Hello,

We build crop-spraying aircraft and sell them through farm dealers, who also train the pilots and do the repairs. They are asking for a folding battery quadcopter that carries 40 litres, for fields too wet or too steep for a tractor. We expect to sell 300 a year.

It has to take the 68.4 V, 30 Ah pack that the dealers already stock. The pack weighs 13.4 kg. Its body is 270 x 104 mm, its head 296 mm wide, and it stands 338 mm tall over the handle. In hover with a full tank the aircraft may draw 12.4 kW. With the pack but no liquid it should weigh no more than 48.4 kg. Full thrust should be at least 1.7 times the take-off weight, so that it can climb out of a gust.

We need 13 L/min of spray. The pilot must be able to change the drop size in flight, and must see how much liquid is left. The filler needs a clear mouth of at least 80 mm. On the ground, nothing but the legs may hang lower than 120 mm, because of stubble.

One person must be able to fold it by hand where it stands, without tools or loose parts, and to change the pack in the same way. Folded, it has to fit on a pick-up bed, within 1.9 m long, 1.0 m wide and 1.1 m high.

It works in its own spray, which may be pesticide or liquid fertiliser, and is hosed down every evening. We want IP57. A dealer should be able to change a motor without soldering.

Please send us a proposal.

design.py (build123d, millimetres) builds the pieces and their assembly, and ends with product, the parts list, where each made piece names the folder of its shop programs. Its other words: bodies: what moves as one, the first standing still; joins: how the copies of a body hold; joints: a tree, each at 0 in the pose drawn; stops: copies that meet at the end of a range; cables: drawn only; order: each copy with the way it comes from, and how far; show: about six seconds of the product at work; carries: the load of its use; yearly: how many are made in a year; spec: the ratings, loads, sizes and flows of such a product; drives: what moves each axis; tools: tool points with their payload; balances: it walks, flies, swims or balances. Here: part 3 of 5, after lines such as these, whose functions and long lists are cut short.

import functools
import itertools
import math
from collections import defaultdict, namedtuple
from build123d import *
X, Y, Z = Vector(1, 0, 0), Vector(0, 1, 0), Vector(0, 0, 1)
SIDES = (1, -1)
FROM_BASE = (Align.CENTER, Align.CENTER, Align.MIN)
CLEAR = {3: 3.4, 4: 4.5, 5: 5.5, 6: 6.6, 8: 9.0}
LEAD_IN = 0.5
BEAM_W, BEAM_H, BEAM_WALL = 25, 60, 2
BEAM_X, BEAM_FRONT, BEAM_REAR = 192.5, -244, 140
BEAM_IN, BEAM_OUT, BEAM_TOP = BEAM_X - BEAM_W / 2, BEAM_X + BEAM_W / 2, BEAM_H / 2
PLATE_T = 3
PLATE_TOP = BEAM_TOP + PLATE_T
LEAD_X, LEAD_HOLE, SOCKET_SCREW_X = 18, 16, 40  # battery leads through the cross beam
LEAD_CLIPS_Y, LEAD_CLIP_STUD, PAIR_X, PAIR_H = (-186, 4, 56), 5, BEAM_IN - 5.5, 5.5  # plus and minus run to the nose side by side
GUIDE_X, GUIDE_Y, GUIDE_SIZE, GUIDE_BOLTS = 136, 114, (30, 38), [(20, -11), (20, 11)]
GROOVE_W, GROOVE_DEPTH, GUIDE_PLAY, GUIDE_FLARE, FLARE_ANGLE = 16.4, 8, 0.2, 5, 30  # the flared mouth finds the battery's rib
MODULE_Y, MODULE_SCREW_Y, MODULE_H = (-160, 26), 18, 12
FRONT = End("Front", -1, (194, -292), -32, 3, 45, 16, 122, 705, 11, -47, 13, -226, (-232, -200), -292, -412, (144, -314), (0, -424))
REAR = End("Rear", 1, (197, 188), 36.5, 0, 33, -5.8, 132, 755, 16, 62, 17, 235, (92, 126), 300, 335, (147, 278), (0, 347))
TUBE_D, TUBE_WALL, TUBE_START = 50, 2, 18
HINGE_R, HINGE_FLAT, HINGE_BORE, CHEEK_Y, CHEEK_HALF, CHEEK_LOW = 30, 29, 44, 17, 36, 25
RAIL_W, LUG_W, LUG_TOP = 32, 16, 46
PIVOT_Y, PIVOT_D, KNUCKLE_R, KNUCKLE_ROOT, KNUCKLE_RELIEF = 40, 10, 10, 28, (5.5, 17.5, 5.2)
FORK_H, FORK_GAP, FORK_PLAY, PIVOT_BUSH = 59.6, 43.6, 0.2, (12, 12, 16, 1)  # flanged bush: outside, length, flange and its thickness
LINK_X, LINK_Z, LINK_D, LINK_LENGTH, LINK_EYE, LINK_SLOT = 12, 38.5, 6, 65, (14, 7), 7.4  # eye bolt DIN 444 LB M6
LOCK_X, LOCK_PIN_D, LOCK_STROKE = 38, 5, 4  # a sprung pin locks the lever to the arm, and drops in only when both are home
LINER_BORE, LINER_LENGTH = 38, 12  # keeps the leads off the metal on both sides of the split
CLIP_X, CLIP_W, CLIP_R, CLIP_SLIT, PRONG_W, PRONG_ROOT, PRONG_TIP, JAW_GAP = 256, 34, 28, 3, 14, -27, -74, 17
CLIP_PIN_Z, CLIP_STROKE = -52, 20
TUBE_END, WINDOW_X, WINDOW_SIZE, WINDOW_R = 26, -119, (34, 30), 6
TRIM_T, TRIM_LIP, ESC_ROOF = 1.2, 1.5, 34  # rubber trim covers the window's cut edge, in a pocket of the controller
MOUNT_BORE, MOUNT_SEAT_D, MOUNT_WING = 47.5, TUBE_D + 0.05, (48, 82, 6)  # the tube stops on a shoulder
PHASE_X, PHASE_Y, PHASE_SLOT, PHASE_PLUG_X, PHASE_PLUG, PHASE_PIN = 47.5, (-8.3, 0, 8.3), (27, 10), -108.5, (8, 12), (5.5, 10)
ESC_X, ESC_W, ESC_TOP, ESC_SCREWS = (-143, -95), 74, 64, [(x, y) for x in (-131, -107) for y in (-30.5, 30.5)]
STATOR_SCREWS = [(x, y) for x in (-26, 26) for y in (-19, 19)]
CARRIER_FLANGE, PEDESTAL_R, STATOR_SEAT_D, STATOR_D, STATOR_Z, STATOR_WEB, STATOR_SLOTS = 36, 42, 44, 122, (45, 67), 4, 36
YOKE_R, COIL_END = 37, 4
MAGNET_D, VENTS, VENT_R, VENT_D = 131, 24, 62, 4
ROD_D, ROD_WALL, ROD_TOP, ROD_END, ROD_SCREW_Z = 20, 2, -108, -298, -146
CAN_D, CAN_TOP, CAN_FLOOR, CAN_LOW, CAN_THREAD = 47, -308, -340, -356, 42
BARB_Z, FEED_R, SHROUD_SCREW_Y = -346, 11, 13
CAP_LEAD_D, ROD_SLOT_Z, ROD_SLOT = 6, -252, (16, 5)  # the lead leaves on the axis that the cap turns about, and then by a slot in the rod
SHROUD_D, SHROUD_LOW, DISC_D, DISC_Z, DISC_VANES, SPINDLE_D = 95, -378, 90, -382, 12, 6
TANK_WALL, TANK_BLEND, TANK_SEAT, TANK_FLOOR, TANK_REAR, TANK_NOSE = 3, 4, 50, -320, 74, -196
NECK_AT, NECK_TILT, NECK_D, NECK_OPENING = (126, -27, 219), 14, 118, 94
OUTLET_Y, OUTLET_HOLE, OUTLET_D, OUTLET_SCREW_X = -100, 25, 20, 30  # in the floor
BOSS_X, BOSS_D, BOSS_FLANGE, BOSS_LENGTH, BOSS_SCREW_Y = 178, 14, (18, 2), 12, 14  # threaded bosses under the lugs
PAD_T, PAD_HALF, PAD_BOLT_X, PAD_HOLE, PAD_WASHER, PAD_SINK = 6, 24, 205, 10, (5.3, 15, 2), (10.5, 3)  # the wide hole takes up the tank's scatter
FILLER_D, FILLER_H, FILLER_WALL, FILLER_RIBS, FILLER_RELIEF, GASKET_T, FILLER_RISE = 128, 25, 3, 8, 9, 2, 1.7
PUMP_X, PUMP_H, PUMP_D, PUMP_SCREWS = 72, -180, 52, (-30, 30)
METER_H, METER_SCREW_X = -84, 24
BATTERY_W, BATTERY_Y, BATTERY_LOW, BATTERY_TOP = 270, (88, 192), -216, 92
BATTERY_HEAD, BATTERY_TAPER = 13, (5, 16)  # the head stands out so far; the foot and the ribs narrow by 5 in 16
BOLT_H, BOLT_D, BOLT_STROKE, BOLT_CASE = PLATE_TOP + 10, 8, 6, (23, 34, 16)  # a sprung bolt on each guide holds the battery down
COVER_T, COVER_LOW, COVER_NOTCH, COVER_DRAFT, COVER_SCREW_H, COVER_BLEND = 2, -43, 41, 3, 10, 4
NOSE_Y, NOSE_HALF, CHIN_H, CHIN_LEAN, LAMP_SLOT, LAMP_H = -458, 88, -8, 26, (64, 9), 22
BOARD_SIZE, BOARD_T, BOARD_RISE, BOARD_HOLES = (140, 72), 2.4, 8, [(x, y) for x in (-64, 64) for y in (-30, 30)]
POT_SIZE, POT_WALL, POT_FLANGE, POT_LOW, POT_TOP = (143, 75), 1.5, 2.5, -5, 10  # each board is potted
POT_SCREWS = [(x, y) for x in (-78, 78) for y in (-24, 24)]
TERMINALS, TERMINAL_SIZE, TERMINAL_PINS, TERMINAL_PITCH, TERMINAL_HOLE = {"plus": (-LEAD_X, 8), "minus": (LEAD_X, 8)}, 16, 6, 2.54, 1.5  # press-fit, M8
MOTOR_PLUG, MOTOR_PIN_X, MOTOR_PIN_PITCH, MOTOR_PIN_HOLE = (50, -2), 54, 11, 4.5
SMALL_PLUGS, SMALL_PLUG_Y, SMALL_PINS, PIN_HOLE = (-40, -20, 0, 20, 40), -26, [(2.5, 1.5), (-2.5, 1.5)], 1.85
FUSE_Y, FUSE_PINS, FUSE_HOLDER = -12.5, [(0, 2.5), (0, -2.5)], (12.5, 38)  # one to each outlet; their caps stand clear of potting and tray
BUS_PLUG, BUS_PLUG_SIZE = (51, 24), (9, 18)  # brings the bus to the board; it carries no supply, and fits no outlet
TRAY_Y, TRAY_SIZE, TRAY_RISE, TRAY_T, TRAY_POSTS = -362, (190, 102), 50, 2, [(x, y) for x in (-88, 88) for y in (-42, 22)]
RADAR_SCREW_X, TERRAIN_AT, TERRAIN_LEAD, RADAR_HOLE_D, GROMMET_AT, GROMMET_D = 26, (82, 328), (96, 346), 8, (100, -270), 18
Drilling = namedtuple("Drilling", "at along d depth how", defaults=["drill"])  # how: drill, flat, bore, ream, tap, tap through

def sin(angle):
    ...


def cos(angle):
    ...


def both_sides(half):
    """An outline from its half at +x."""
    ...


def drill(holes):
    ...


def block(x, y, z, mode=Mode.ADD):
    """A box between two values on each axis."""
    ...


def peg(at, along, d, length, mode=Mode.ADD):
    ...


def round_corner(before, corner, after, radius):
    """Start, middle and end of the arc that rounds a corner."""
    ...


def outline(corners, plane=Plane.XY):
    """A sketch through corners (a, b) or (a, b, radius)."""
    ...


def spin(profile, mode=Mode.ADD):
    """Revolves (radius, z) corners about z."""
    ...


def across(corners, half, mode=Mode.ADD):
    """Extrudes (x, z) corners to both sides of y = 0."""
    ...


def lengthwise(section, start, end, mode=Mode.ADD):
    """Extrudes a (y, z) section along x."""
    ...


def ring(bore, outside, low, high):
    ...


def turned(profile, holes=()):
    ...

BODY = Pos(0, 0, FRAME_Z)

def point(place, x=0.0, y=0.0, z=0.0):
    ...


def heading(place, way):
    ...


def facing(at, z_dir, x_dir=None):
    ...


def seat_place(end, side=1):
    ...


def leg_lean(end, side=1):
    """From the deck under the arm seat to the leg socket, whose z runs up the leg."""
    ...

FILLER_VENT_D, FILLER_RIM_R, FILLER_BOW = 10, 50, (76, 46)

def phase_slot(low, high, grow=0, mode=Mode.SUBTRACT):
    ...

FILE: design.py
SHROUD_WALL = 2.5
SHROUD_SKIN = [(21, CAN_LOW, 3.5), (21.5, CAN_LOW - 7, 1.5), (35, CAN_LOW - 8, 5), (SHROUD_D / 2, SHROUD_LOW + 1), (SHROUD_D / 2 + 0.05, SHROUD_LOW)]


def shroud_outside():
    return turned([(0, CAN_LOW), *SHROUD_SKIN, (0, SHROUD_LOW)])


def make_disc_shroud():
    inside = [(0, CAN_LOW - SHROUD_WALL), (18.6, CAN_LOW - SHROUD_WALL, 1.3), (19.2, CAN_LOW - 9.3, 4), (33.8, CAN_LOW - 10.4, 2.5),
              (SHROUD_D / 2 - 2.6, SHROUD_LOW), (0, SHROUD_LOW)]
    with BuildPart() as shroud:
        add(shroud_outside())
        spin(inside, Mode.SUBTRACT)
        drill(Drilling((x, y, CAN_LOW), -Z, d, SHROUD_WALL) for x, y,
              d in ((0, 0, 8), (FEED_R, 0, 4), *((0, s * SHROUD_SCREW_Y, CLEAR[3]) for s in SIDES)))
    return shroud.part


DISC_T, DISC_HUB, SPINDLE_FLAT = 2, 9, 2


def spindle_section(play=0.0):
    with BuildSketch() as section:
        Circle(2.5 + play)
        with Locations((SPINDLE_FLAT + play, 0)):
            Rectangle(2, 6, align=(Align.MIN, Align.CENTER), mode=Mode.SUBTRACT)
    return section.sketch


def make_spray_disc():
    top = DISC_Z + DISC_T
    with BuildPart() as disc:
        spin([(0, DISC_Z), (DISC_D / 2, DISC_Z), (DISC_D / 2 - 0.1, top), (5.2, top), (5, DISC_Z + DISC_HUB), (0, DISC_Z + DISC_HUB)])
        with BuildSketch(Plane.XY.offset(top)):
            with PolarLocations(29, DISC_VANES):
                Rectangle(26, 1.2)
        extrude(amount=2.5)
        extrude(Pos(0, 0, DISC_Z) * spindle_section(0.05), DISC_HUB, dir=Z, mode=Mode.SUBTRACT)
    return disc.part


# ---------------------------------------------------------------- bought parts

CAP_HEAD = {3: (5.5, 2.5), 4: (7, 3), 5: (8.5, 4), 6: (10, 5), 8: (13, 6)}  # ISO 4762: head, key
BUTTON_HEAD = {3: (5.7, 1.65, 2), 4: (7.6, 2.2, 2.5), 5: (9.5, 2.75, 3), 6: (10.5, 3.3, 4), 8: (14, 4.4, 5)}  # ISO 7380: head, height, key
LOCKNUT = {4: (7, 3.2, 5), 5: (8, 4.7, 6.2), 6: (10, 5.2, 7), 8: (13, 6.8, 9.2)}  # ISO 10511: flats, hexagon, height


def hexagon(flats, low, high, mode=Mode.ADD):
    with BuildSketch(Plane.XY.offset(low)) as section:
        RegularPolygon(flats / 2, 6, major_radius=False)
    extrude(section.sketch, high - low, mode=mode)


def shank(d, length):
    return [(0, -length), (d / 2 - 0.4, -length), (d / 2, 0.4 - length), (d / 2, 0)]


def make_cap_screw(d, length):
    head, key = CAP_HEAD[d]
    with BuildPart() as screw:
        spin([*shank(d, length), (head / 2, 0), (head / 2, 0.9 * d), (0.45 * head, d), (0, d)])
        hexagon(key, 0.45 * d, d, Mode.SUBTRACT)
    return screw.part


def make_button_screw(d, length):
    head, height, key = BUTTON_HEAD[d]
    with BuildPart() as screw:
        spin([*shank(d, length), (head / 2, 0), (head / 2, 0.15 * height), (0.42 * head, 0.55 * height), (0.22 * head, height), (0, height)])
        hexagon(key, 0.35 * height, height, Mode.SUBTRACT)
    return screw.part


def make_hexagon_bolt(d, length):
    with BuildPart() as bolt:
        spin([*shank(d, length), (0, 0)])
        hexagon(LOCKNUT[d][0], 0, 5.3)
    return bolt.part


SHOULDER_SCREW = {6: (10, 4.5, 3, 5, 9.5, 35), 10: (16, 7, 5, 8, 13, 60)}  # ISO 7379: head, its height, key, thread, its length, shoulder
WASHER_T, SHIM_T = 1.6, 1.2


def make_shoulder_screw(d):
    head, height, key, thread_d, length, shoulder = SHOULDER_SCREW[d]
    r, end = d / 2 - 0.015, -shoulder
    with BuildPart() as screw:
        spin([*((x, z + end) for x, z in shank(thread_d, length)), (r, end), (r, 0), (head / 2, 0), (head / 2, height - 0.6), (head / 2 - 0.6, height),
              (0, height)])
        hexagon(key, height / 2, height, Mode.SUBTRACT)
    return screw.part


def make_o_ring(bore, cord):
    with BuildPart() as seal:
        Torus((bore + cord) / 2, cord / 2)
    return seal.part


def make_locknut(d):
    flats, hexagon_h, height = LOCKNUT[d]
    with BuildPart() as nut:
        hexagon(flats, 0, hexagon_h)
        spin([(0, hexagon_h), (0.47 * flats, hexagon_h), (0.4 * flats, height), (0, height)])
        peg((0, 0, 0), Z, d, height, Mode.SUBTRACT)
    return nut.part


def make_dowel(d, length):
    return turned([(0, 0), (0.4 * d, 0), (d / 2, 0.1 * d), (d / 2, length - 0.1 * d), (0.4 * d, length), (0, length)])


def make_ring(bore, outside, height):
    return turned(ring(bore, outside, 0, height))


def make_clinch_nut():
    return turned([(2, -0.9), (2.7, -0.9), (2.7, 0), (3.95, 0), (3.95, 2), (2, 2)])


def make_tray_post():
    with BuildPart() as post:
        hexagon(7, 0, TRAY_RISE)
        peg((0, 0, 0), Z, 4, 10, Mode.SUBTRACT)
        peg((0, 0, TRAY_RISE), -Z, 4, 10, Mode.SUBTRACT)
    return post.part


def make_grommet():
    r = GROMMET_D / 2
    return turned([(r - 2, -1.5), (r + 2, -1.5), (r + 2, 0), (r, 0), (r, PLATE_T), (r + 0.8, PLATE_T), (r, PLATE_T + 1.5), (r - 2, PLATE_T + 1.5)])


def make_cable_bush(bore, outside, length):
    """Its flange lies on z = 0."""
    return turned([(bore / 2, -length), (outside / 2, -length), (outside / 2, 0), (outside / 2 + 1.5, 0), (outside / 2 + 1.5, 1.5), (bore / 2, 1.5)])


HOSE_D = 8


def make_tie(tube_d, other_d=HOSE_D + 0.4):
    """Round a tube, with a hose or a rod beside it at +x."""
    def loop(wall):
        reach, big, small = (tube_d + other_d) / 2 + 0.3, tube_d / 2 + wall, other_d / 2 + wall
        c = (big - small) / reach
        s = math.sqrt(1 - c * c)
        with BuildSketch() as section:
            with BuildLine():
                ThreePointArc((big * c, big * s), (-big, 0), (big * c, -big * s))
                Line((big * c, -big * s), (reach + small * c, -small * s))
                ThreePointArc((reach + small * c, -small * s), (reach + small, 0), (reach + small * c, small * s))
                Line((reach + small * c, small * s), (big * c, big * s))
            make_face()
        return section.sketch
    with BuildPart() as tie:
        extrude(loop(1), 2, both=True)
        extrude(loop(0), 2, both=True, mode=Mode.SUBTRACT)
    return tie.part


P_CLIP_T, P_CLIP_REACH, P_CLIP_R = 1, 16, HOSE_D / 2 + 1.2


def make_hose_clip():
    with BuildPart() as clip:
        block((-6, P_CLIP_REACH), (-6, 6), (0, P_CLIP_T))
        peg((P_CLIP_REACH, -6, P_CLIP_R), Y, 2 * P_CLIP_R - 0.2, 12)
        drill([Drilling((P_CLIP_REACH, -6, P_CLIP_R), Y, HOSE_D + 0.2, 12), Drilling((0, 0, 0), Z, 6.4, P_CLIP_T)])
    return clip.part


def make_lead_clip():
    """Two eyes, on a barbed stud that points to -z."""
    reach, r = BEAM_IN - PAIR_X, LEAD_CLIP_STUD / 2
    with BuildPart() as clip:
        across([(-2 * PAIR_H, 0), (2 * PAIR_H, 0), (2 * PAIR_H, 2 * reach, 5), (-2 * PAIR_H, 2 * reach, 5)], 5)
        spin([(0, 0), (r, 0), (r, -BEAM_WALL), (r + 0.4, -BEAM_WALL), (r - 1, -BEAM_WALL - 4), (0, -BEAM_WALL - 4)])
        block((-r - 1, r + 1), (-0.8, 0.8), (-BEAM_WALL - 4, 0), Mode.SUBTRACT)
        drill(Drilling((s * PAIR_H, -5, reach), Y, 9.2, 10) for s in SIDES)
    return clip.part


def make_hinge_liner():
    bore, r = LINER_BORE / 2, HINGE_BORE / 2 - 0.05
    return turned([(bore, 0.2, 2.5), (r, 0.2), (r, LINER_LENGTH), (bore, LINER_LENGTH, 2)])


LOCK_THREAD, LOCK_HEXAGON, LOCK_KNOB = (RAIL_W - LUG_W) / 2 - 0.2, 6, (12, 7)
LOCK_TIP = -LOCK_THREAD - LOCK_STROKE


def make_lock_body():
    """Its shoulder lies on z = 0."""
    with BuildPart() as body:
        hexagon(10, 0, LOCK_HEXAGON)
        peg((0, 0, 0), -Z, 8, LOCK_THREAD)
        drill([Drilling((0, 0, -LOCK_THREAD), Z, LOCK_PIN_D + 0.1, LOCK_THREAD + LOCK_STROKE - 1), Drilling((0, 0, 0), Z, 3.1, LOCK_HEXAGON)])
    return body.part


def make_lock_pin():
    r, top = LOCK_PIN_D / 2, LOCK_HEXAGON + LOCK_KNOB[1]
    return turned([(0, LOCK_TIP), (r - LEAD_IN, LOCK_TIP), (r, LOCK_TIP + LEAD_IN), (r, -1), (1.5, -1), (1.5, LOCK_HEXAGON), (4, LOCK_HEXAGON),
                   (4, top - 3), (LOCK_KNOB[0] / 2, top - 3), (LOCK_KNOB[0] / 2, top, 2), (0, top)])


CLIP_THREAD, CLIP_BARREL, CLIP_LEVER = (CLIP_W - JAW_GAP) / 2 - 0.5, 16, 26


def make_clip_plunger():
    """Its shoulder lies on z = 0."""
    with BuildPart() as body:
        hexagon(10, 0, 4)
        spin([(0, -CLIP_THREAD), (4, -CLIP_THREAD), (4, CLIP_BARREL), (0, CLIP_BARREL)])
        drill([Drilling((0, 0, -CLIP_THREAD), Z, LOCK_PIN_D + 0.1, CLIP_THREAD + CLIP_BARREL - 2), Drilling((0, 0, 0), Z, 3.1, CLIP_BARREL)])
    return body.part


def make_clip_pin():
    """Its lever points to +x."""
    r, top, tip, step = LOCK_PIN_D / 2, CLIP_BARREL + 6, 4 - CLIP_W, CLIP_BARREL - 2 - CLIP_STROKE
    with BuildPart() as pin:
        spin([(0, tip), (r - 1, tip), (r, tip + 1), (r, step), (1.5, step), (1.5, CLIP_BARREL), (5, CLIP_BARREL), (5, top, 1.5), (0, top)])
        across([(0, top - 4.5), (CLIP_LEVER, top - 4.5, 1.5), (CLIP_LEVER, top - 0.5, 1.5), (0, top - 0.5)], 3)
    return pin.part


def make_bumper(d, height, stem, length):
    return turned([(0, -length), (stem / 2 + 0.2, -length), (stem / 2 + 0.2, 0), (d / 2, 0), (d / 2, height, min(d / 2, height) - 0.5), (0, height)])


def make_pivot_bush():
    """Its flange stands on z = 0."""
    d, length, flange, t = PIVOT_BUSH
    return turned([(PIVOT_D / 2, t - length), (d / 2, t - length), (d / 2, 0), (flange / 2, 0), (flange / 2, t), (PIVOT_D / 2, t)])


def make_eye_bolt():
    """The origin lies in its eye, and its shank runs along x."""
    d, width = LINK_EYE
    with BuildPart() as bolt:
        peg((0, -width / 2, 0), Y, d, width)
        peg((0, 0, 0), X, LINK_D, LINK_LENGTH)
        drill([Drilling((0, -width / 2, 0), Y, LINK_D + 0.06, width)])
    return bolt.part


NUT_H, THIN_NUT_H = 5.2, 3.2  # M6, ISO 4032 and ISO 4035


def make_nut(d, height):
    with BuildPart() as nut:
        hexagon(LOCKNUT[d][0], 0, height)
        peg((0, 0, 0), Z, d, height, Mode.SUBTRACT)
    return nut.part


def make_clip_band():
    with BuildPart() as band:
        spin(ring(2 * CLIP_R, 2 * CLIP_R + 1.4, -4.5, 4.5))
        block((-7, 7), (CLIP_R + 0.1, CLIP_R + 6), (-4.5, 4.5))
    return band.part


def make_drop_rod():
    with BuildPart() as rod:
        spin(ring(ROD_D - 2 * ROD_WALL, ROD_D, ROD_END, ROD_TOP))
        drill([Drilling((0, ROD_D, ROD_SCREW_Z), -Y, 4.1, 2 * ROD_D)])
        with BuildSketch(Plane.XZ):
            with Locations((0, ROD_SLOT_Z)):
                SlotOverall(*ROD_SLOT, rotation=90)
        extrude(amount=ROD_D, dir=-Y, mode=Mode.SUBTRACT)
    return rod.part


ESC_HOLES = [Drilling((x, y, 0), Z, 4, 14, "tap through") for x, y in ESC_SCREWS]
LAMP_SOCKET = facing((-119, 0, ESC_ROOF), -Z, X)
ESC_LID_SCREWS = [(x, z) for x in (ESC_X[0] + 8, ESC_X[1] - 8) for z in (36, ESC_TOP - 10)]


def make_speed_controller():
    with BuildPart() as unit:
        lengthwise(outline(both_sides([(ESC_W / 2, 0), (ESC_W / 2, 24), (ESC_W / 2 - 3, 28), (ESC_W / 2 - 3, ESC_TOP, 3)])), *ESC_X)
        across([(ESC_X[0], 0), (ESC_X[0], ESC_TOP + 0.5, 6), (ESC_X[1], ESC_TOP + 0.5, 6), (ESC_X[1], 0)], ESC_W, Mode.INTERSECT)
        across([(ESC_X[1] - 1, 31), (-72, 31), (-72, ESC_TOP - 4, 4), (-89, ESC_TOP - 4, 4), (-89, 40), (ESC_X[1] - 1, 40)], 15)  # its capacitors
        block((ESC_X[0], ESC_X[0] + 0.6), (-24, 24), (32, ESC_TOP - 8), Mode.SUBTRACT)
        block((ESC_X[0] + 10, ESC_X[1] - 10), (-26, 26), (ESC_TOP - 0.6, ESC_TOP), Mode.SUBTRACT)
        for s in SIDES:  # the screws of the side lids
            for x, z in ESC_LID_SCREWS:
                head = Plane(origin=(x, s * (ESC_W / 2 - 1.5), z), z_dir=s * Y)
                add(head.location * turned([(0, -3), (2.8, -3), (2.8, 0, 0.8), (1.1, 0), (1.1, -1), (0, -1)]))
        peg((ESC_X[0], 0, 0), X, TUBE_D, ESC_X[1] - ESC_X[0], Mode.SUBTRACT)
        with BuildSketch():
            with Locations((WINDOW_X, 0)):
                RectangleRounded(WINDOW_SIZE[0] + 6, WINDOW_SIZE[1] + 6, WINDOW_R + 3)
        extrude(amount=ESC_ROOF, mode=Mode.SUBTRACT)
        drill([*ESC_HOLES, *(Drilling((PHASE_PLUG_X, y, ESC_ROOF), Z, *PHASE_PIN) for y in PHASE_Y)])
        extrude(LAMP_SOCKET * spindle_section(), SIGNAL_SPIGOT + 0.5, dir=Z, mode=Mode.SUBTRACT)
    return unit.part


def make_phase_plug():
    """Its sleeve's end lies on z = 0."""
    (d, length), (pin, reach) = PHASE_PLUG, PHASE_PIN
    return turned([(0, -length), (d / 2 - 0.5, -length), (d / 2, 3 - length), (d / 2, 0), (pin / 2, 0), (pin / 2, reach - 1.5),
                   (pin / 2 - 1, reach - 0.5), (0, reach - 0.5)])


PHASE_BUSH_Z = (MOUNT_BORE / 2 - 2, CARRIER_FLANGE + 2)


def make_phase_bush():
    with BuildPart() as bush:
        phase_slot(*PHASE_BUSH_Z, 0.4, Mode.ADD)
        drill(Drilling((PHASE_X, y, PHASE_BUSH_Z[0]), Z, PHASE_D + 0.2, PHASE_BUSH_Z[1] - PHASE_BUSH_Z[0]) for y in PHASE_Y)
    return bush.part


def window_collar(inside, outside, grow):
    """What lies between two radii of the tube, within a line that runs so far outside the window's edge."""
    with BuildPart() as collar:
        with BuildSketch():
            RectangleRounded(WINDOW_SIZE[0] + 2 * grow, WINDOW_SIZE[1] + 2 * grow, WINDOW_R + grow)
        extrude(amount=TUBE_D)
        peg((-TUBE_D, 0, 0), X, 2 * outside, 2 * TUBE_D, Mode.INTERSECT)
        peg((-TUBE_D, 0, 0), X, 2 * inside, 2 * TUBE_D, Mode.SUBTRACT)
    return collar.part


def make_window_trim():
    bore, r = TUBE_D / 2 - TUBE_WALL, TUBE_D / 2
    with BuildPart() as trim:
        add(window_collar(bore - TRIM_T, r + TRIM_T, TRIM_LIP))
        add(window_collar(bore, r, TRIM_LIP + 1).cut(window_collar(bore - 1, r + 1, 0)), mode=Mode.SUBTRACT)
        add(window_collar(bore - 2 * TRIM_T, r + 2 * TRIM_T, -TRIM_T), mode=Mode.SUBTRACT)
    return trim.part


def make_stator():
    low, high = STATOR_Z
    with BuildPart() as stator:
        spin([(STATOR_SEAT_D / 2, low), (PEDESTAL_R, low), (PEDESTAL_R, high), (YOKE_R, high), (YOKE_R, low + STATOR_WEB), (26, low + STATOR_WEB), (26, high),
              (STATOR_SEAT_D / 2, high)])
        drill(Drilling((x, y, low), Z, CLEAR[5], STATOR_WEB) for x, y in STATOR_SCREWS)
        with BuildSketch(Plane.XY.offset(low)):
            with PolarLocations(51.2, STATOR_SLOTS):
                Rectangle(19.4, 4)
        extrude(amount=high - low)
        with BuildSketch(Plane.XY.offset(low - COIL_END)):
            with PolarLocations(51, STATOR_SLOTS):
                Rectangle(14, 7)
        extrude(amount=high - low + 2 * COIL_END)
    return stator.part


def make_magnet_ring():
    with BuildPart() as magnets:
        spin(ring(MAGNET_D - 3.6, MAGNET_D, STATOR_Z[0] - 1, STATOR_Z[1] + 1))
        with BuildSketch(Plane.XY.offset(STATOR_Z[0])):
            with PolarLocations(STATOR_D / 2 + 2.1, 42):
                Rectangle(3, 7.5)
        extrude(amount=STATOR_Z[1] - STATOR_Z[0])
    return magnets.part


SPINNER_HOLES = [Drilling((0, s * SHROUD_SCREW_Y, CAN_FLOOR), Z, 3, 8, "tap through") for s in SIDES]


def make_atomizer_motor():
    return turned([(3.05, CAN_FLOOR), (18, CAN_FLOOR), (18, ROD_END - 6), (17, ROD_END - 5), (0, ROD_END - 5), (0, CAN_FLOOR + 20),
                   (3.05, CAN_FLOOR + 20)], SPINNER_HOLES)


def make_atomizer_spindle():
    with BuildPart() as spindle:
        peg((0, 0, CAN_FLOOR + 20), -Z, SPINDLE_D, CAN_FLOOR + 20 - DISC_Z - DISC_HUB)
        extrude(Pos(0, 0, DISC_Z + 0.3) * spindle_section(), DISC_HUB - 0.3, dir=Z)
        peg((0, 0, DISC_Z + 0.3), -Z, 4, 6.3)
    return spindle.part


BARB_OUT, BARB_UP = 9, 20


def make_drip_valve():
    """The tank stands higher than the discs: a sprung diaphragm under the round cap shuts off the liquid when the pump stops."""
    with BuildPart() as barb:
        peg((0, 0, 0), -X, 6, 5.5)
        block((0, BARB_OUT + 5), (-5, 5), (-5, 5))
        peg((BARB_OUT + 5, 0, 0), X, 13, 8)
        add(Pos(BARB_OUT, 0, 0) * turned([(0, 5), (2.8, 5), (2.8, BARB_UP - 6), (3.4, BARB_UP - 6), (2.6, BARB_UP), (0, BARB_UP)]))
        drill([Drilling((-5.5, 0, 0), X, 3.6, BARB_OUT + 7), Drilling((BARB_OUT, 0, BARB_UP), -Z, 3.6, BARB_UP)])
    return barb.part


PLUG_D = 13


def make_lead_plug():
    return turned([(2.2, -18), (3.5, -18), (5, -8), (PLUG_D / 2, -8), (PLUG_D / 2, 3), (5, 3), (3.5, 18), (2.2, 18)])


TEE_REACH, TEE_STOP = 20, 6


def make_hose_tee():
    with BuildPart() as tee:
        for way in (X, -X, Z):
            peg((0, 0, 0), way, 12, TEE_REACH - 4)
            peg(way * (TEE_REACH - 10), way, 15, 10)
        drill(Drilling((0, 0, 0), way, HOSE_D, TEE_REACH) for way in (X, -X, Z))
    return tee.part


VALVE_STEM, VALVE_LENGTH, VALVE_GRIP = TEE_REACH - TEE_STOP, 30, 12


def make_side_tee():
    """Each branch has a ribbed union nut."""
    nut = [(0, 10), (8.5, 10), (9.5, 11), (9.5, TEE_REACH - 2), (7.5, TEE_REACH), (0, TEE_REACH)]
    with BuildPart() as tee:
        peg((-11, 0, 0), X, 15, 22)
        peg((0, 0, 0), Z, 13, 11)
        for way in (X, -X, Z):
            add(facing((0, 0, 0), way) * turned(nut))
            with BuildSketch(Plane(origin=way * 12, z_dir=way)):
                with PolarLocations(9.5, 6, 30):
                    Circle(1.2)
            extrude(amount=5)
        drill(Drilling(way * TEE_STOP, way, HOSE_D, TEE_REACH) for way in (X, -X, Z))
        drill([Drilling(-X * TEE_STOP, X, HOSE_D - 1, 2 * TEE_STOP), Drilling((0, 0, 0), Z, HOSE_D - 2, TEE_STOP)])
    return tee.part


def make_stem_valve():
    """Its stem goes into the tee, at z < 0."""
    r, end = HOSE_D / 2, VALVE_LENGTH
    return turned([(r - 1, -VALVE_STEM), (r, -VALVE_STEM), (r, 0), (7, 0), (7, 13), (5.5, 15), (5.5, end - 3), (6.5, end - 3), (6.5, end), (r, end),
                   (r, end - VALVE_GRIP), (r - 1, end - VALVE_GRIP)])


def make_hose(corners):
    """An 8 x 6 hose, bent round its corners at a little over three diameters."""
    corners = [Vector(at) for at in corners]
    bends = [round_corner(*corners[k:k + 3], 3.3 * HOSE_D) for k in range(len(corners) - 2)]
    with BuildPart() as hose:
        with BuildLine():
            here = corners[0]
            for bend in bends:
                Line(here, bend[0])
                ThreePointArc(*bend)
                here = bend[2]
            Line(here, corners[-1])
        with BuildSketch(Plane(origin=corners[0], z_dir=corners[1] - corners[0])):
            Circle(HOSE_D / 2)
            Circle(HOSE_D / 2 - 1, mode=Mode.SUBTRACT)
        sweep()
    return hose.part


MODULE_X, MODULE_HALF, TONGUE_HALF = (-14, PAD_BOLT_X + 12 - BEAM_X), 26, 11
MODULE_HOLES = [*(Drilling((0, s * MODULE_SCREW_Y, 0), Z, 5, MODULE_H - 1, "tap through") for s in SIDES),
                Drilling((PAD_BOLT_X - BEAM_X, 0, MODULE_H), -Z, 5, MODULE_H - 1, "tap through")]


def make_weighing_module():
    """The beam carries its frame, and the tank's pad lies on the gauged tongue between the slits."""
    with BuildPart() as module:
        extrude(outline([(MODULE_X[0], -MODULE_HALF, 3), (14, -MODULE_HALF, 5), (14, MODULE_HALF, 5), (MODULE_X[0], MODULE_HALF, 3)]), MODULE_H - 1, dir=Z)
        block((MODULE_X[0] + 6, MODULE_X[1]), (-TONGUE_HALF - 1, TONGUE_HALF + 1), (0, MODULE_H), Mode.SUBTRACT)
        block((MODULE_X[0] + 6, MODULE_X[1]), (-TONGUE_HALF, TONGUE_HALF), (1, MODULE_H))
        drill(MODULE_HOLES)
    return module.part


BOSS_HOLES = [Drilling((0, 0, BOSS_FLANGE[1]), -Z, 5, 10, "tap through")]


def make_tank_boss():
    """Closed inside. Its flange lies on z = 0."""
    (d, t), r = BOSS_FLANGE, BOSS_D / 2
    return turned([(0, t - BOSS_LENGTH), (r - 1, t - BOSS_LENGTH), (r, -TANK_WALL), (r, 0), (d / 2, 0), (d / 2, t), (0, t)], BOSS_HOLES)


def battery_plan(grow=0):
    half, (front, rear) = BATTERY_W / 2 + grow, BATTERY_Y
    return outline(both_sides([(half - 6, front), (half, front + 6), (half, rear - 15 - grow), (half - 15 - grow, rear)]))

def make_battery_case():
    half, (_, rear), (narrower, rise) = BATTERY_W / 2, BATTERY_Y, BATTERY_TAPER
    rib, foot = GROOVE_W / 2 - GUIDE_PLAY, BATTERY_LOW + rise
    with BuildPart() as case:
        extrude(Pos(0, 0, BATTERY_LOW) * battery_plan(), PLATE_TOP - BATTERY_LOW, dir=Z)
        chamfer(case.edges().group_by(Axis.Z)[0], narrower - 1)
        for s in SIDES:
            section = outline(both_sides([(rib - narrower, foot - 10), (rib, foot + 6), (rib, PLATE_TOP)]))
            lengthwise(Pos(GUIDE_Y, 0) * section, *sorted((s * half, s * (GUIDE_X + GROOVE_DEPTH - GUIDE_PLAY))))
            block((s * (half - 2), s * half), (rear - 46, rear - 40), (BATTERY_LOW, PLATE_TOP), Mode.SUBTRACT)
    return case.part


PLUG_HALF, PLUG_DEPTH, PLUG_LOW, PLUG_PLAY, CONTACT_T, CONTACTS_X = 32, 10.5, -8, 1.5, 3, (-24, -14, 14, 24)


def contacts(top, play=0, mode=Mode.ADD):
    """The socket's pointed blades, two to a pole, or with play the slots for them; the sprung fingers in the slots are left out"""
    rear, half, low = BATTERY_Y[1], CONTACT_T / 2 + play, PLUG_LOW - PLUG_PLAY
    for x in CONTACTS_X:
        blade = outline([(x + a, b) for a, b in both_sides([(half, low), (half, top - 4), (half - 1.2, top)])], Plane.XZ.offset(-rear - 3 + play))
        extrude(blade, PLUG_DEPTH + PLUG_PLAY - 3 + play, dir=Y, mode=mode)


BOLT_FACE = BATTERY_W / 2 + BATTERY_HEAD + 1


def make_battery_head():
    front, rear = BATTERY_Y
    with BuildPart() as head:
        extrude(Pos(0, 0, PLATE_TOP) * battery_plan(BATTERY_HEAD), BATTERY_TOP - PLATE_TOP, dir=Z)
        chamfer(head.edges().group_by(Axis.Z)[-1], 5)
        grip = outline([(-70, BATTERY_TOP), (-56, BATTERY_TOP + 30, 12), (56, BATTERY_TOP + 30, 12), (70, BATTERY_TOP), (56, BATTERY_TOP),
                        (48, BATTERY_TOP + 20, 6), (-48, BATTERY_TOP + 20, 6), (-56, BATTERY_TOP)], Plane.XZ.offset(-(front + rear) / 2))
        extrude(grip, 10, both=True)
        block((-PLUG_HALF, PLUG_HALF), (rear, rear + PLUG_DEPTH), (PLUG_LOW, COVER_NOTCH))
        contacts(20, 0.3, Mode.SUBTRACT)
        drill(Drilling((s * BOLT_FACE, GUIDE_Y, BOLT_H), -s * X, BOLT_D + 0.6, BOLT_STROKE + 1) for s in SIDES)
        peg((95, rear - 30, BATTERY_TOP), Z, 16, 2)  # the switch that isolates the aircraft
    return head.part


def make_bolt_case():
    """The origin lies on the bolt's axis."""
    length, width, height = BOLT_CASE
    low = PLATE_TOP - BOLT_H
    with BuildPart() as case:
        block((0, length), (-width / 2, width / 2), (low, low + height))
        fillet(case.edges().filter_by(Axis.Z), 2)
        drill([Drilling((0, 0, 0), X, BOLT_D + 0.1, 12 + BOLT_STROKE), Drilling((0, 0, 0), X, 5.1, length),
               *(Drilling((GUIDE_X + x - BOLT_FACE, y, low), Z, CLEAR[5], height) for x, y in GUIDE_BOLTS)])
    return case.part


def make_battery_bolt():
    """The battery's head pushes it back by its bevel."""
    r, back = BOLT_D / 2, BOLT_CASE[0]
    with BuildPart() as bolt:
        add(Rot(0, 90, 0) * turned([(0, -BOLT_STROKE), (r, -BOLT_STROKE), (r, 12), (2.5, 12), (2.5, back), (4, back), (4, back + 5), (7, back + 5),
                                    (7, back + 9, 2), (0, back + 9)]))
        across([(-BOLT_STROKE, -r + 0.5), (-0.5, r), (-BOLT_STROKE, r)], r, Mode.SUBTRACT)
    return bolt.part


SOCKET_BACK, SOCKET_HALF = REAR.cross_y - BEAM_W / 2, 52
BATTERY_SOCKET_HOLES = [Drilling((s * SOCKET_SCREW_X, SOCKET_BACK, 0), -Y, 5, 12, "tap through") for s in SIDES]


def make_battery_socket():
    rear = BATTERY_Y[1]
    with BuildPart() as socket:
        block((-SOCKET_HALF, SOCKET_HALF), (rear + 3, SOCKET_BACK), (-26, 24))
        block((-PLUG_HALF - PLUG_PLAY, PLUG_HALF + PLUG_PLAY), (rear, rear + PLUG_DEPTH + PLUG_PLAY), (PLUG_LOW - PLUG_PLAY, 24), Mode.SUBTRACT)
        contacts(16)
        drill(BATTERY_SOCKET_HOLES)
    return socket.part


PUMP_Y, PUMP_HALF, PUMP_PORT_H, BARB_L = 30, 55, -42, 12
PUMP_HOLES = [Drilling((0, 0, h), Y, 4, 8, "tap through") for h in PUMP_SCREWS]


def make_pump():
    """The origin lies on the face that is screwed to the guard. The head has an outlet on either side, the unused one plugged."""
    r = PUMP_D / 2
    with BuildPart() as pump:
        add(Pos(0, PUMP_Y) * turned([(0, -PUMP_HALF - BARB_L), (5, -PUMP_HALF - BARB_L), (5, -PUMP_HALF), (r, -PUMP_HALF, 4), (r, -26), (r - 4, -26),
                                     (r - 4, PUMP_HALF, 4), (0, PUMP_HALF)]))
        block((-12, 12), (0, PUMP_Y), (-38, PUMP_HALF - 6))
        peg((-r - 8, PUMP_Y, PUMP_PORT_H), X, 7, PUMP_D + 16)
        drill(PUMP_HOLES)
    return pump.part


METER_SIZE, METER_TUBE = (68, 32, 36), (11, 20)
METER_HOLES = [Drilling((s * METER_SCREW_X, 0, 0), Y, 4, 8, "tap through") for s in SIDES]


def make_flow_meter():
    w, d, h = METER_SIZE
    with BuildPart() as meter:
        across([(x * w / 2, z * h / 2, 5) for x, z in ((-1, -1), (1, -1), (1, 1), (-1, 1))], d)
        split(bisect_by=Plane.XZ, keep=Keep.BOTTOM)
        for s in SIDES:
            peg((s * METER_TUBE[0], METER_TUBE[1], -h / 2), -Z, 7, BARB_L)
            peg((s * w / 2, METER_TUBE[1], 6), s * X, 14, BARB_L)
            peg((s * w / 2, METER_TUBE[1], 6), s * X, HOSE_D, BARB_L, Mode.SUBTRACT)
        drill(METER_HOLES)
    return meter.part


OUTLET_REACH, OUTLET_BARB, SEAL_FLANGE, SEAL_LIP = 18, 30, 3, -TANK_WALL - 2
# The outlet hangs under the tank, z down and y forward: a three-way cock, a drain barb behind it, and a filter with a screwed bowl before it.
OUTLET_FOOT, COCK_D, COCK_Z, COCK_BORE, FILTER_Y, FILTER_D, FILTER_Z, DRAIN_REACH = 7, 20, (8, 30), 10, 50, 34, (8, 28, 42), 36


def make_tank_grommet():
    """The outlet squeezes its wall from 3 to 2.5."""
    bore, r = OUTLET_D / 2 - 0.5, OUTLET_HOLE / 2
    return turned([(bore, SEAL_LIP), (r, SEAL_LIP), (r + 1, -TANK_WALL), (r, -TANK_WALL), (r, 0), (16, 0), (16, SEAL_FLANGE), (bore, SEAL_FLANGE)])


def make_tank_outlet():
    r, tip, (top, rim, _) = OUTLET_D / 2, SEAL_LIP - 3, FILTER_Z
    with BuildPart() as outlet:
        spin([(0, tip), (r - 0.8, tip), (r + 0.5, SEAL_LIP), (r, SEAL_LIP), (r, SEAL_FLANGE), (14, SEAL_FLANGE), (14, COCK_Z[1]), (0, COCK_Z[1])])
        with BuildSketch(Plane.XY.offset(SEAL_FLANGE)):
            SlotCenterToCenter(2 * OUTLET_SCREW_X, 18)
            Circle(16)
        extrude(amount=OUTLET_FOOT - SEAL_FLANGE)
        for s in SIDES:
            peg((s * OUTLET_SCREW_X, 0, BOSS_FLANGE[1]), Z, BOSS_D, SEAL_FLANGE)
        peg((0, 0, OUTLET_REACH), Y, 16, FILTER_Y)
        peg((0, 0, OUTLET_REACH), -Y, 13, DRAIN_REACH)
        peg((0, FILTER_Y, top), Z, FILTER_D, rim - top)
        peg((-OUTLET_BARB, FILTER_Y, OUTLET_REACH), X, 10, 2 * OUTLET_BARB)
        drill([Drilling((0, 0, tip), Z, 13, COCK_Z[0] - tip), Drilling((0, 0, COCK_Z[0]), Z, COCK_D + 0.1, COCK_Z[1] - COCK_Z[0]),
               Drilling((0, -DRAIN_REACH, OUTLET_REACH), Y, COCK_BORE, DRAIN_REACH + FILTER_Y), Drilling((0, FILTER_Y, top + 3), Z, FILTER_D - 8, rim),
               Drilling((-OUTLET_BARB, FILTER_Y, OUTLET_REACH), X, 8, 2 * OUTLET_BARB),
               *(Drilling((s * OUTLET_SCREW_X, 0, 0), Z, CLEAR[5], OUTLET_FOOT) for s in SIDES)])
    return outlet.part


def make_outlet_cock():
    """Its port looks the way of its lever: to the filter at 0, shut at 90, and to the drain at 180."""
    top, low = COCK_Z
    with BuildPart() as cock:
        spin([(0, top), (COCK_D / 2, top), (COCK_D / 2, low), (12, low), (12, low + 6, 2), (0, low + 6)])
        block((-3, 3), (0, 28), (low + 0.5, low + 6))
        drill([Drilling((0, 0, top), Z, 13, OUTLET_REACH + 7 - top), Drilling((0, 0, OUTLET_REACH), Y, COCK_BORE, COCK_D)])
    return cock.part


def make_filter_bowl():
    """The screen that it holds is left out"""
    r, (_, rim, low) = FILTER_D / 2, FILTER_Z
    return turned([(r - 6, rim - 4), (r - 4, rim - 4), (r - 4, rim), (r, rim), (r - 1, low, 3), (0, low), (0, low - 3), (r - 6, low - 3)])


def make_strainer():
    r = NECK_OPENING / 2
    return turned([(r + 3, 0), (r + 3, 1.2), (r - 1.5, 1.2), (r - 9, -79), (0, -79), (0, -80), (r - 8, -80), (r - 0.5, 0)])


def make_breather():
    return turned([(1.5, -2), (FILLER_VENT_D / 2 - 0.5, -2), (FILLER_VENT_D / 2 + 0.5, 0), (FILLER_VENT_D / 2, 0), (FILLER_VENT_D / 2, FILLER_WALL),
                   (13, FILLER_WALL), (12, FILLER_WALL + 4, 2), (1.5, FILLER_WALL + 5)])


RADAR_SIZE, TERRAIN_SIZE = (84, 40, 36), (76, 60, 18)
RADAR_HOLES = [Drilling((s * RADAR_SCREW_X, 0, 0), -Z, 4, 8, "tap through") for s in SIDES]


def make_radar(size, camera):
    with BuildPart() as radar:
        with BuildSketch():
            RectangleRounded(*size[:2], 6)
        extrude(amount=-size[2])
        chamfer(radar.edges().group_by(Axis.Z)[0], 4)
        if camera:
            peg((0, -size[1] / 2, -20), -Y, 14, 4)
        drill(RADAR_HOLES)
    return radar.part


TRAY_TOP = -BEAM_TOP + TRAY_RISE + TRAY_T
# A sealed unit: its size, where it is taped down, and its sockets, each by its face and its place on that face. The leads between units have
# a plug at each end, on top, where a hand reaches it. No socket here carries more than 12 V: the power module's supply lead is potted in
Module = namedtuple("Module", "size at sockets")
MODULES = {
    "Flight controller": Module((48, 72, 17), (0, TRAY_Y - 4, TRAY_TOP),
                                {"power": (Z, (12, -10)), "hub": (Z, (12, 24)), "receiver": (Z, (-12, -10)), "weighing": (Z, (-12, 24)),
                                 "antenna": (X, 4), "arm": (-X, 4), "radar": (-Y, 0), "lamp": (-Y, -14)}),
    "Power module": Module((34, 42, 15), (60, TRAY_Y - 29, TRAY_TOP), {"link": (Z, (0, 15))}),
    "Receiver": Module((34, 42, 14), (-60, TRAY_Y - 29, TRAY_TOP), {"link": (Z, (0, 15)), "antenna": (-X, 0)}),
    "Weighing hub": Module((38, 42, 14), (-64, TRAY_Y + 29, TRAY_TOP),
                           {"link": (Z, (0, -9)), **{(side, k): (Y, side * (12 - 8 * k)) for side in SIDES for k in (0, 1)}}),
    "Front bus hub": Module((34, 42, 14), (62, TRAY_Y + 29, TRAY_TOP),
                            {"link": (Z, (0, -9)), "arm": (X, 8), "board": (Y, -11), "meter": (Y, 0), "trunk": (Y, 11)}),
    "RTK unit": Module((50, 30, 18), (-33, REAR.cross_y + 4, PLATE_TOP), {"link": (Z, (12, 0)), **{("antenna", s): (Y, s * 14) for s in SIDES}}),
    "Rear bus hub": Module((50, 30, 18), (33, REAR.cross_y + 4, PLATE_TOP),
                           {"board": (Y, -16), -1: (Y, -8), "radar": (Y, 0), 1: (Y, 8), "trunk": (Y, 16), "terrain": (X, 6), "battery": (X, -6),
                            "RTK": (Z, (-12, 0))})}
LINKS = [*(("Flight controller", socket, unit_) for socket, unit_ in (("power", "Power module"), ("hub", "Front bus hub"), ("receiver", "Receiver"),
                                                                      ("weighing", "Weighing hub"))), ("Rear bus hub", "RTK", "RTK unit")]
SIGNAL_PLUG_D, SIGNAL_PLUG_L, SIGNAL_SPIGOT, COAX_SPIGOT_D = 7, 10, 3, 4


def socket_place(name, socket):
    """On the module's face, z out of it."""
    (length, width, height), _, sockets = MODULES[name]
    way, along = sockets[socket]
    if way == Z:
        return Pos(*along, height)
    return facing((way.X * length / 2 if way.X else along, way.Y * width / 2 if way.Y else along, 10 if height > 17 else 7), way, Z)


def coaxial(socket):
    return "antenna" in str(socket)


def make_module(name):
    length, width, height = MODULES[name].size
    with BuildPart() as module:
        with BuildSketch():
            RectangleRounded(length, width, 3)
        extrude(amount=height)
        chamfer(module.edges().group_by(Axis.Z)[-1], 1.5)
        for socket in MODULES[name].sockets:
            place = socket_place(name, socket)
            if coaxial(socket):
                peg(place.position, heading(place, -Z), COAX_SPIGOT_D, SIGNAL_SPIGOT + 0.5, Mode.SUBTRACT)
            else:
                extrude(place * spindle_section(), SIGNAL_SPIGOT + 0.5, dir=heading(place, -Z), mode=Mode.SUBTRACT)
    return module.part


def make_antenna_plug():
    r = COAX_SPIGOT_D / 2
    return turned([(0, -SIGNAL_SPIGOT), (r, -SIGNAL_SPIGOT), (r, 0), (3, 0), (3, 5), (r, 5), (r, SIGNAL_PLUG_L), (0, SIGNAL_PLUG_L)])


def make_signal_plug():
    """Keyed by the flat on its spigot."""
    r = SIGNAL_PLUG_D / 2
    with BuildPart() as plug:
        spin([(0, 0), (r, 0), (r, SIGNAL_PLUG_L - 4), (r - 1, SIGNAL_PLUG_L), (0, SIGNAL_PLUG_L)])
        extrude(spindle_section(), SIGNAL_SPIGOT, dir=-Z)
    return plug.part


ANTENNA_STUD = 11


def make_antenna():
    return turned([(0, -ANTENNA_STUD), (3, -ANTENNA_STUD), (3, 0), (12, 0), (12, 48, 5), (0, 48)])


def make_nose_lamp():
    with BuildPart() as lamp:
        with BuildSketch(Plane.XY.offset(-COVER_T)):
            SlotOverall(LAMP_SLOT[0] - 0.6, LAMP_SLOT[1] - 0.6)
        extrude(amount=COVER_T + 0.5)
        block((-38, 38), (-8, 8), (-COVER_T - 10, -COVER_T))
    return lamp.part


TERMINAL_H, PALM_T, BARREL_D, BARREL_H, LUG_REACH, BOOT_D, POTTING_TOP = 16, 2, 11, 20, 30, 26, POT_TOP - 1
MOTOR_PLUG_SIZE, MOTOR_PLUG_FOOT, SMALL_PLUG_SIZE = (38, 22, 11), (9, 8.5), (13, 20)
TERMINAL_PIN = 1.12  # square: the corners, 1.58 across, cut into the plating of the holes
TERMINAL_HOLES = [Drilling((0, 0, TERMINAL_H), -Z, 8, 13, "tap through")]


def make_power_terminal():
    with BuildPart() as terminal:
        Box(TERMINAL_SIZE, TERMINAL_SIZE, TERMINAL_H, align=FROM_BASE)
        with BuildSketch(), GridLocations(TERMINAL_PITCH, TERMINAL_PITCH, TERMINAL_PINS, TERMINAL_PINS):
            Rectangle(TERMINAL_PIN, TERMINAL_PIN)
        extrude(amount=-BOARD_T)
        drill(TERMINAL_HOLES)
    return terminal.part


def make_cable_lug():
    """As it lies on its terminal; the cable leaves toward +x."""
    with BuildPart() as lug:
        extrude(outline([(-8, -7, 6.9), (6, -7), (13, -3), (13, 3), (6, 7), (-8, 7, 6.9)], Plane.XY.offset(TERMINAL_H)), PALM_T, dir=Z)
        peg((12, 0, BARREL_H), X, BARREL_D, LUG_REACH - 12)
        drill([Drilling((0, 0, TERMINAL_H), Z, 8.4, PALM_T)])
    return lug.part


def make_terminal_boot():
    """It stands on the potting, and grips the lug's barrel."""
    r, low, top = BOOT_D / 2, POTTING_TOP - BOARD_T, BARREL_H + 7.5
    with BuildPart() as boot:
        spin([(0, low), (r, low), (r, top, 4), (0, top)])
        peg((0, 0, BARREL_H), X, BARREL_D + 3, LUG_REACH)
        spin([(0, low), (r - 1.5, low), (r - 1.5, top - 1.5, 2.5), (0, top - 1.5)], Mode.SUBTRACT)
        peg((0, 0, BARREL_H), X, BARREL_D - 0.4, LUG_REACH, Mode.SUBTRACT)
    return boot.part


def make_motor_plug():
    (length, width, height), (foot, low) = MOTOR_PLUG_SIZE, MOTOR_PLUG_FOOT
    with BuildPart() as plug:
        block((0, foot), (-width / 2, width / 2), (0, low))
        lengthwise(outline([(-width / 2, low), (width / 2, low), (width / 2, low + height - 3), (width / 2 - 3, low + height),
                            (-width / 2, low + height)]), 0, length)
    return plug.part


def make_round_plug(d, height):
    return turned([(0, 0), (d / 2, 0), (d / 2, height - 6), (0.3 * d, height), (0, height)])


def make_fuse_holder():
    """With its cap, which has a slot for a driver."""
    r, top = FUSE_HOLDER[0] / 2, FUSE_HOLDER[1]
    with BuildPart() as holder:
        spin([(0, 0), (r, 0), (r, top - 8), (r - 1, top - 8), (r - 1, top - 7), (r, top - 7), (r, top, 1), (0, top)])
        block((-4, 4), (-0.6, 0.6), (top - 1.5, top), Mode.SUBTRACT)
    return holder.part


def make_potting_box():
    """z = 0 is the board's underside."""
    floor = POT_LOW + POT_WALL
    with BuildPart() as tub:
        with BuildSketch(Plane.XY.offset(POT_LOW)):
            RectangleRounded(POT_SIZE[0] + 2 * POT_WALL, POT_SIZE[1] + 2 * POT_WALL, 3 + POT_WALL)
        extrude(amount=POT_TOP - POT_LOW)
        with BuildSketch(Plane.XY.offset(POT_LOW)):
            RectangleRounded(2 * POT_SCREWS[-1][0] + 10, 2 * POT_SCREWS[-1][1] + 10, 4)
        extrude(amount=POT_FLANGE)
        with BuildSketch(Plane.XY.offset(floor)):
            RectangleRounded(*POT_SIZE, 3)
        extrude(amount=POT_TOP - floor, mode=Mode.SUBTRACT)
        for x, y in BOARD_HOLES:
            add(Pos(x, y) * turned([(0, floor), (3, floor), (3, 0), (1.5, 0), (1.5, BOARD_T), (0, BOARD_T)]))
        drill(Drilling((x, y, POT_LOW), Z, CLEAR[3], POT_FLANGE) for x, y in POT_SCREWS)
    return tub.part


def make_potting():
    floor, (foot, _), width = POT_LOW + POT_WALL, MOTOR_PLUG_FOOT, MOTOR_PLUG_SIZE[1]
    with BuildPart() as potting:
        with BuildSketch(Plane.XY.offset(floor)):
            RectangleRounded(*POT_SIZE, 3)
        extrude(amount=POTTING_TOP - floor)
        with BuildSketch():
            RectangleRounded(*BOARD_SIZE, 3)
        extrude(amount=BOARD_T, mode=Mode.SUBTRACT)
        drill(Drilling((x, y, floor), Z, 6, -floor) for x, y in BOARD_HOLES)
        with BuildSketch(Plane.XY.offset(BOARD_T)):
            with Locations(*TERMINALS.values()):
                Rectangle(TERMINAL_SIZE, TERMINAL_SIZE)
            with Locations(*((s * (MOTOR_PLUG[0] + foot / 2), MOTOR_PLUG[1]) for s in SIDES)):
                Rectangle(foot, width)
            with Locations(*((x, SMALL_PLUG_Y) for x in SMALL_PLUGS)):
                Circle(SMALL_PLUG_SIZE[0] / 2)
            with Locations(*((x, FUSE_Y) for x in SMALL_PLUGS)):
                Circle(FUSE_HOLDER[0] / 2)
            with Locations(BUS_PLUG):
                Circle(BUS_PLUG_SIZE[0] / 2)
        extrude(amount=POT_TOP, mode=Mode.SUBTRACT)
    return potting.part


# ---------------------------------------------------------------- assembly, in the order of work

PLACES, BODIES, JOINS, ORDER = defaultdict(list), defaultdict(list), [], [[]]
JOINTS, STOPS, DRIVES, CABLES = [], [], [], []
BODIES["frame"], RODS, MOUNTS, HOOKS, HUBS = [], {}, {}, {}, {}


def listed(vector):
    return [round(v, 5) for v in vector]


def note(name, place, body="frame"):
    PLACES[name].append(place)
    copy = f"{name}-{len(PLACES[name])}"
    BODIES[body].append(copy)
    return copy


def step(copies, place, way=Z, travel=70, **how):
    """The way that they come from is given in the coordinates of place."""
    ORDER[-1].append({"put": copies, **(how or {"from": listed(heading(place, way)), "travel": travel})})


def put(name, place, body="frame", way=Z, travel=70, **how):
    copy = note(name, place, body)
    step([copy], place, way, travel, **how)
    return copy


def put_all(name, places, body="frame", way=Z, travel=30):
    copies = [note(name, place, body) for place in places]
    step(copies, places[0], way, travel)
    return copies


def set_aside():
    ORDER.append([])


def put_group(name, place, way, travel):
    steps = ORDER.pop()
    ORDER[-1].append({"group": name, "steps": steps})
    step(["@" + name], place, way, travel)


def join(first, second, how):
    JOINS.append([first, second, how])


def screws(kind, d, length, place, spots, out, body="frame", grip=None, inside=0):
    """Screws whose heads bear at spots and look toward out; with grip, a locknut on each, else thread locker. inside: how deep they sit."""
    heads = put_all(f"{kind} M{d}x{length}", [place * facing(at, out) for at in spots], body, travel=length + inside + 2)
    if grip:
        put_all(f"Locknut M{d}", [place * facing(Vector(at) - out * grip, -out) for at in spots], body, travel=length - grip + inside + 2)
    return heads


def shoulder_screw(d, place, x, z, side, body="frame"):
    """A pivot through a hinge's width. Its nut seats on the shoulder, so nothing is pinched, and a shim leaves 0.2 of end play."""
    head, (*_, thread_d, _, shoulder) = RAIL_W / 2 + WASHER_T, SHOULDER_SCREW[d]
    put(f"Washer M{d}", sideways(place, x, RAIL_W / 2, z, side), body, travel=10)
    put(f"Shoulder screw {d}", sideways(place, x, head, z, side), body, travel=50)
    put(f"Shim {d}", sideways(place, x, shoulder - head - SHIM_T, z, -side), body, travel=12)
    put(f"Locknut M{thread_d}", sideways(place, x, shoulder - head, z, -side), body, travel=10.5)


def hinge(name, on, moves, place, at, axis, **more):
    JOINTS.append({"name": name, "type": "hinge", "on": on, "moves": moves, "at": listed(point(place, *at)), "axis": listed(heading(place, axis)),
                   **more})


def plunger(name, on, place, way, stroke, case, pin):
    """A bought pin that its spring holds out, and a hand draws back."""
    JOINTS.append({"name": name, "type": "slide", "on": on, "moves": name, "at": listed(place.position), "axis": listed(heading(place, way)),
                   "range": [0, stroke], "holds_by": [case, pin]})
    for at in (0, stroke):
        stop(name, at, pin, case)


def stop(joint, at, first, second):
    STOPS.append({"joint": joint, "at": at, "between": [first, second]})


CORNERS = [(end, side) for end in (FRONT, REAR) for side in SIDES]
BLADE_ANGLE = dict(zip(CORNERS, (55, 138, 105, 79)))
GRIP = 2 * PLATE_TOP


def label(end, side):
    return f"{end.name.lower()} {'left' if side > 0 else 'right'}"


def battery_lock(side):
    return f"{'left' if side > 0 else 'right'} battery lock"


DECK_CLIP_TURN = 20


def deck_clip(side):
    """Holds a rear hose, under the last bolt of the side beam."""
    return facing((side * BEAM_X, REAR.beam_bolts[1], -PLATE_TOP - WASHER_T), -Z, (side * cos(DECK_CLIP_TURN), -sin(DECK_CLIP_TURN), 0))


def socket_frame(end, side):
    return BODY * seat_place(end, side) * Pos(0, 0, -PLATE_TOP) * leg_lean(end, side)


def beam_bolt(side, y, strap=0, clip=False):
    """Through a fitted sleeve, on large washers. Each end of a beam has two, for 3.8 kN a plate."""
    top, low = Vector(side * BEAM_X, y, PLATE_TOP + strap), Vector(side * BEAM_X, y, -PLATE_TOP)
    put("Large washer M6", BODY * Pos(top), travel=5)
    screws("Screw", 6, 85 if clip else 80, BODY, [top + Z * WASHER_T], Z)
    put("Large washer M6", BODY * facing(low, -Z), travel=18)
    if clip:
        put("Hose clip", BODY * deck_clip(side), travel=18)
    put("Locknut M6", BODY * facing(low - Z * (WASHER_T + clip * P_CLIP_T), -Z), travel=16)
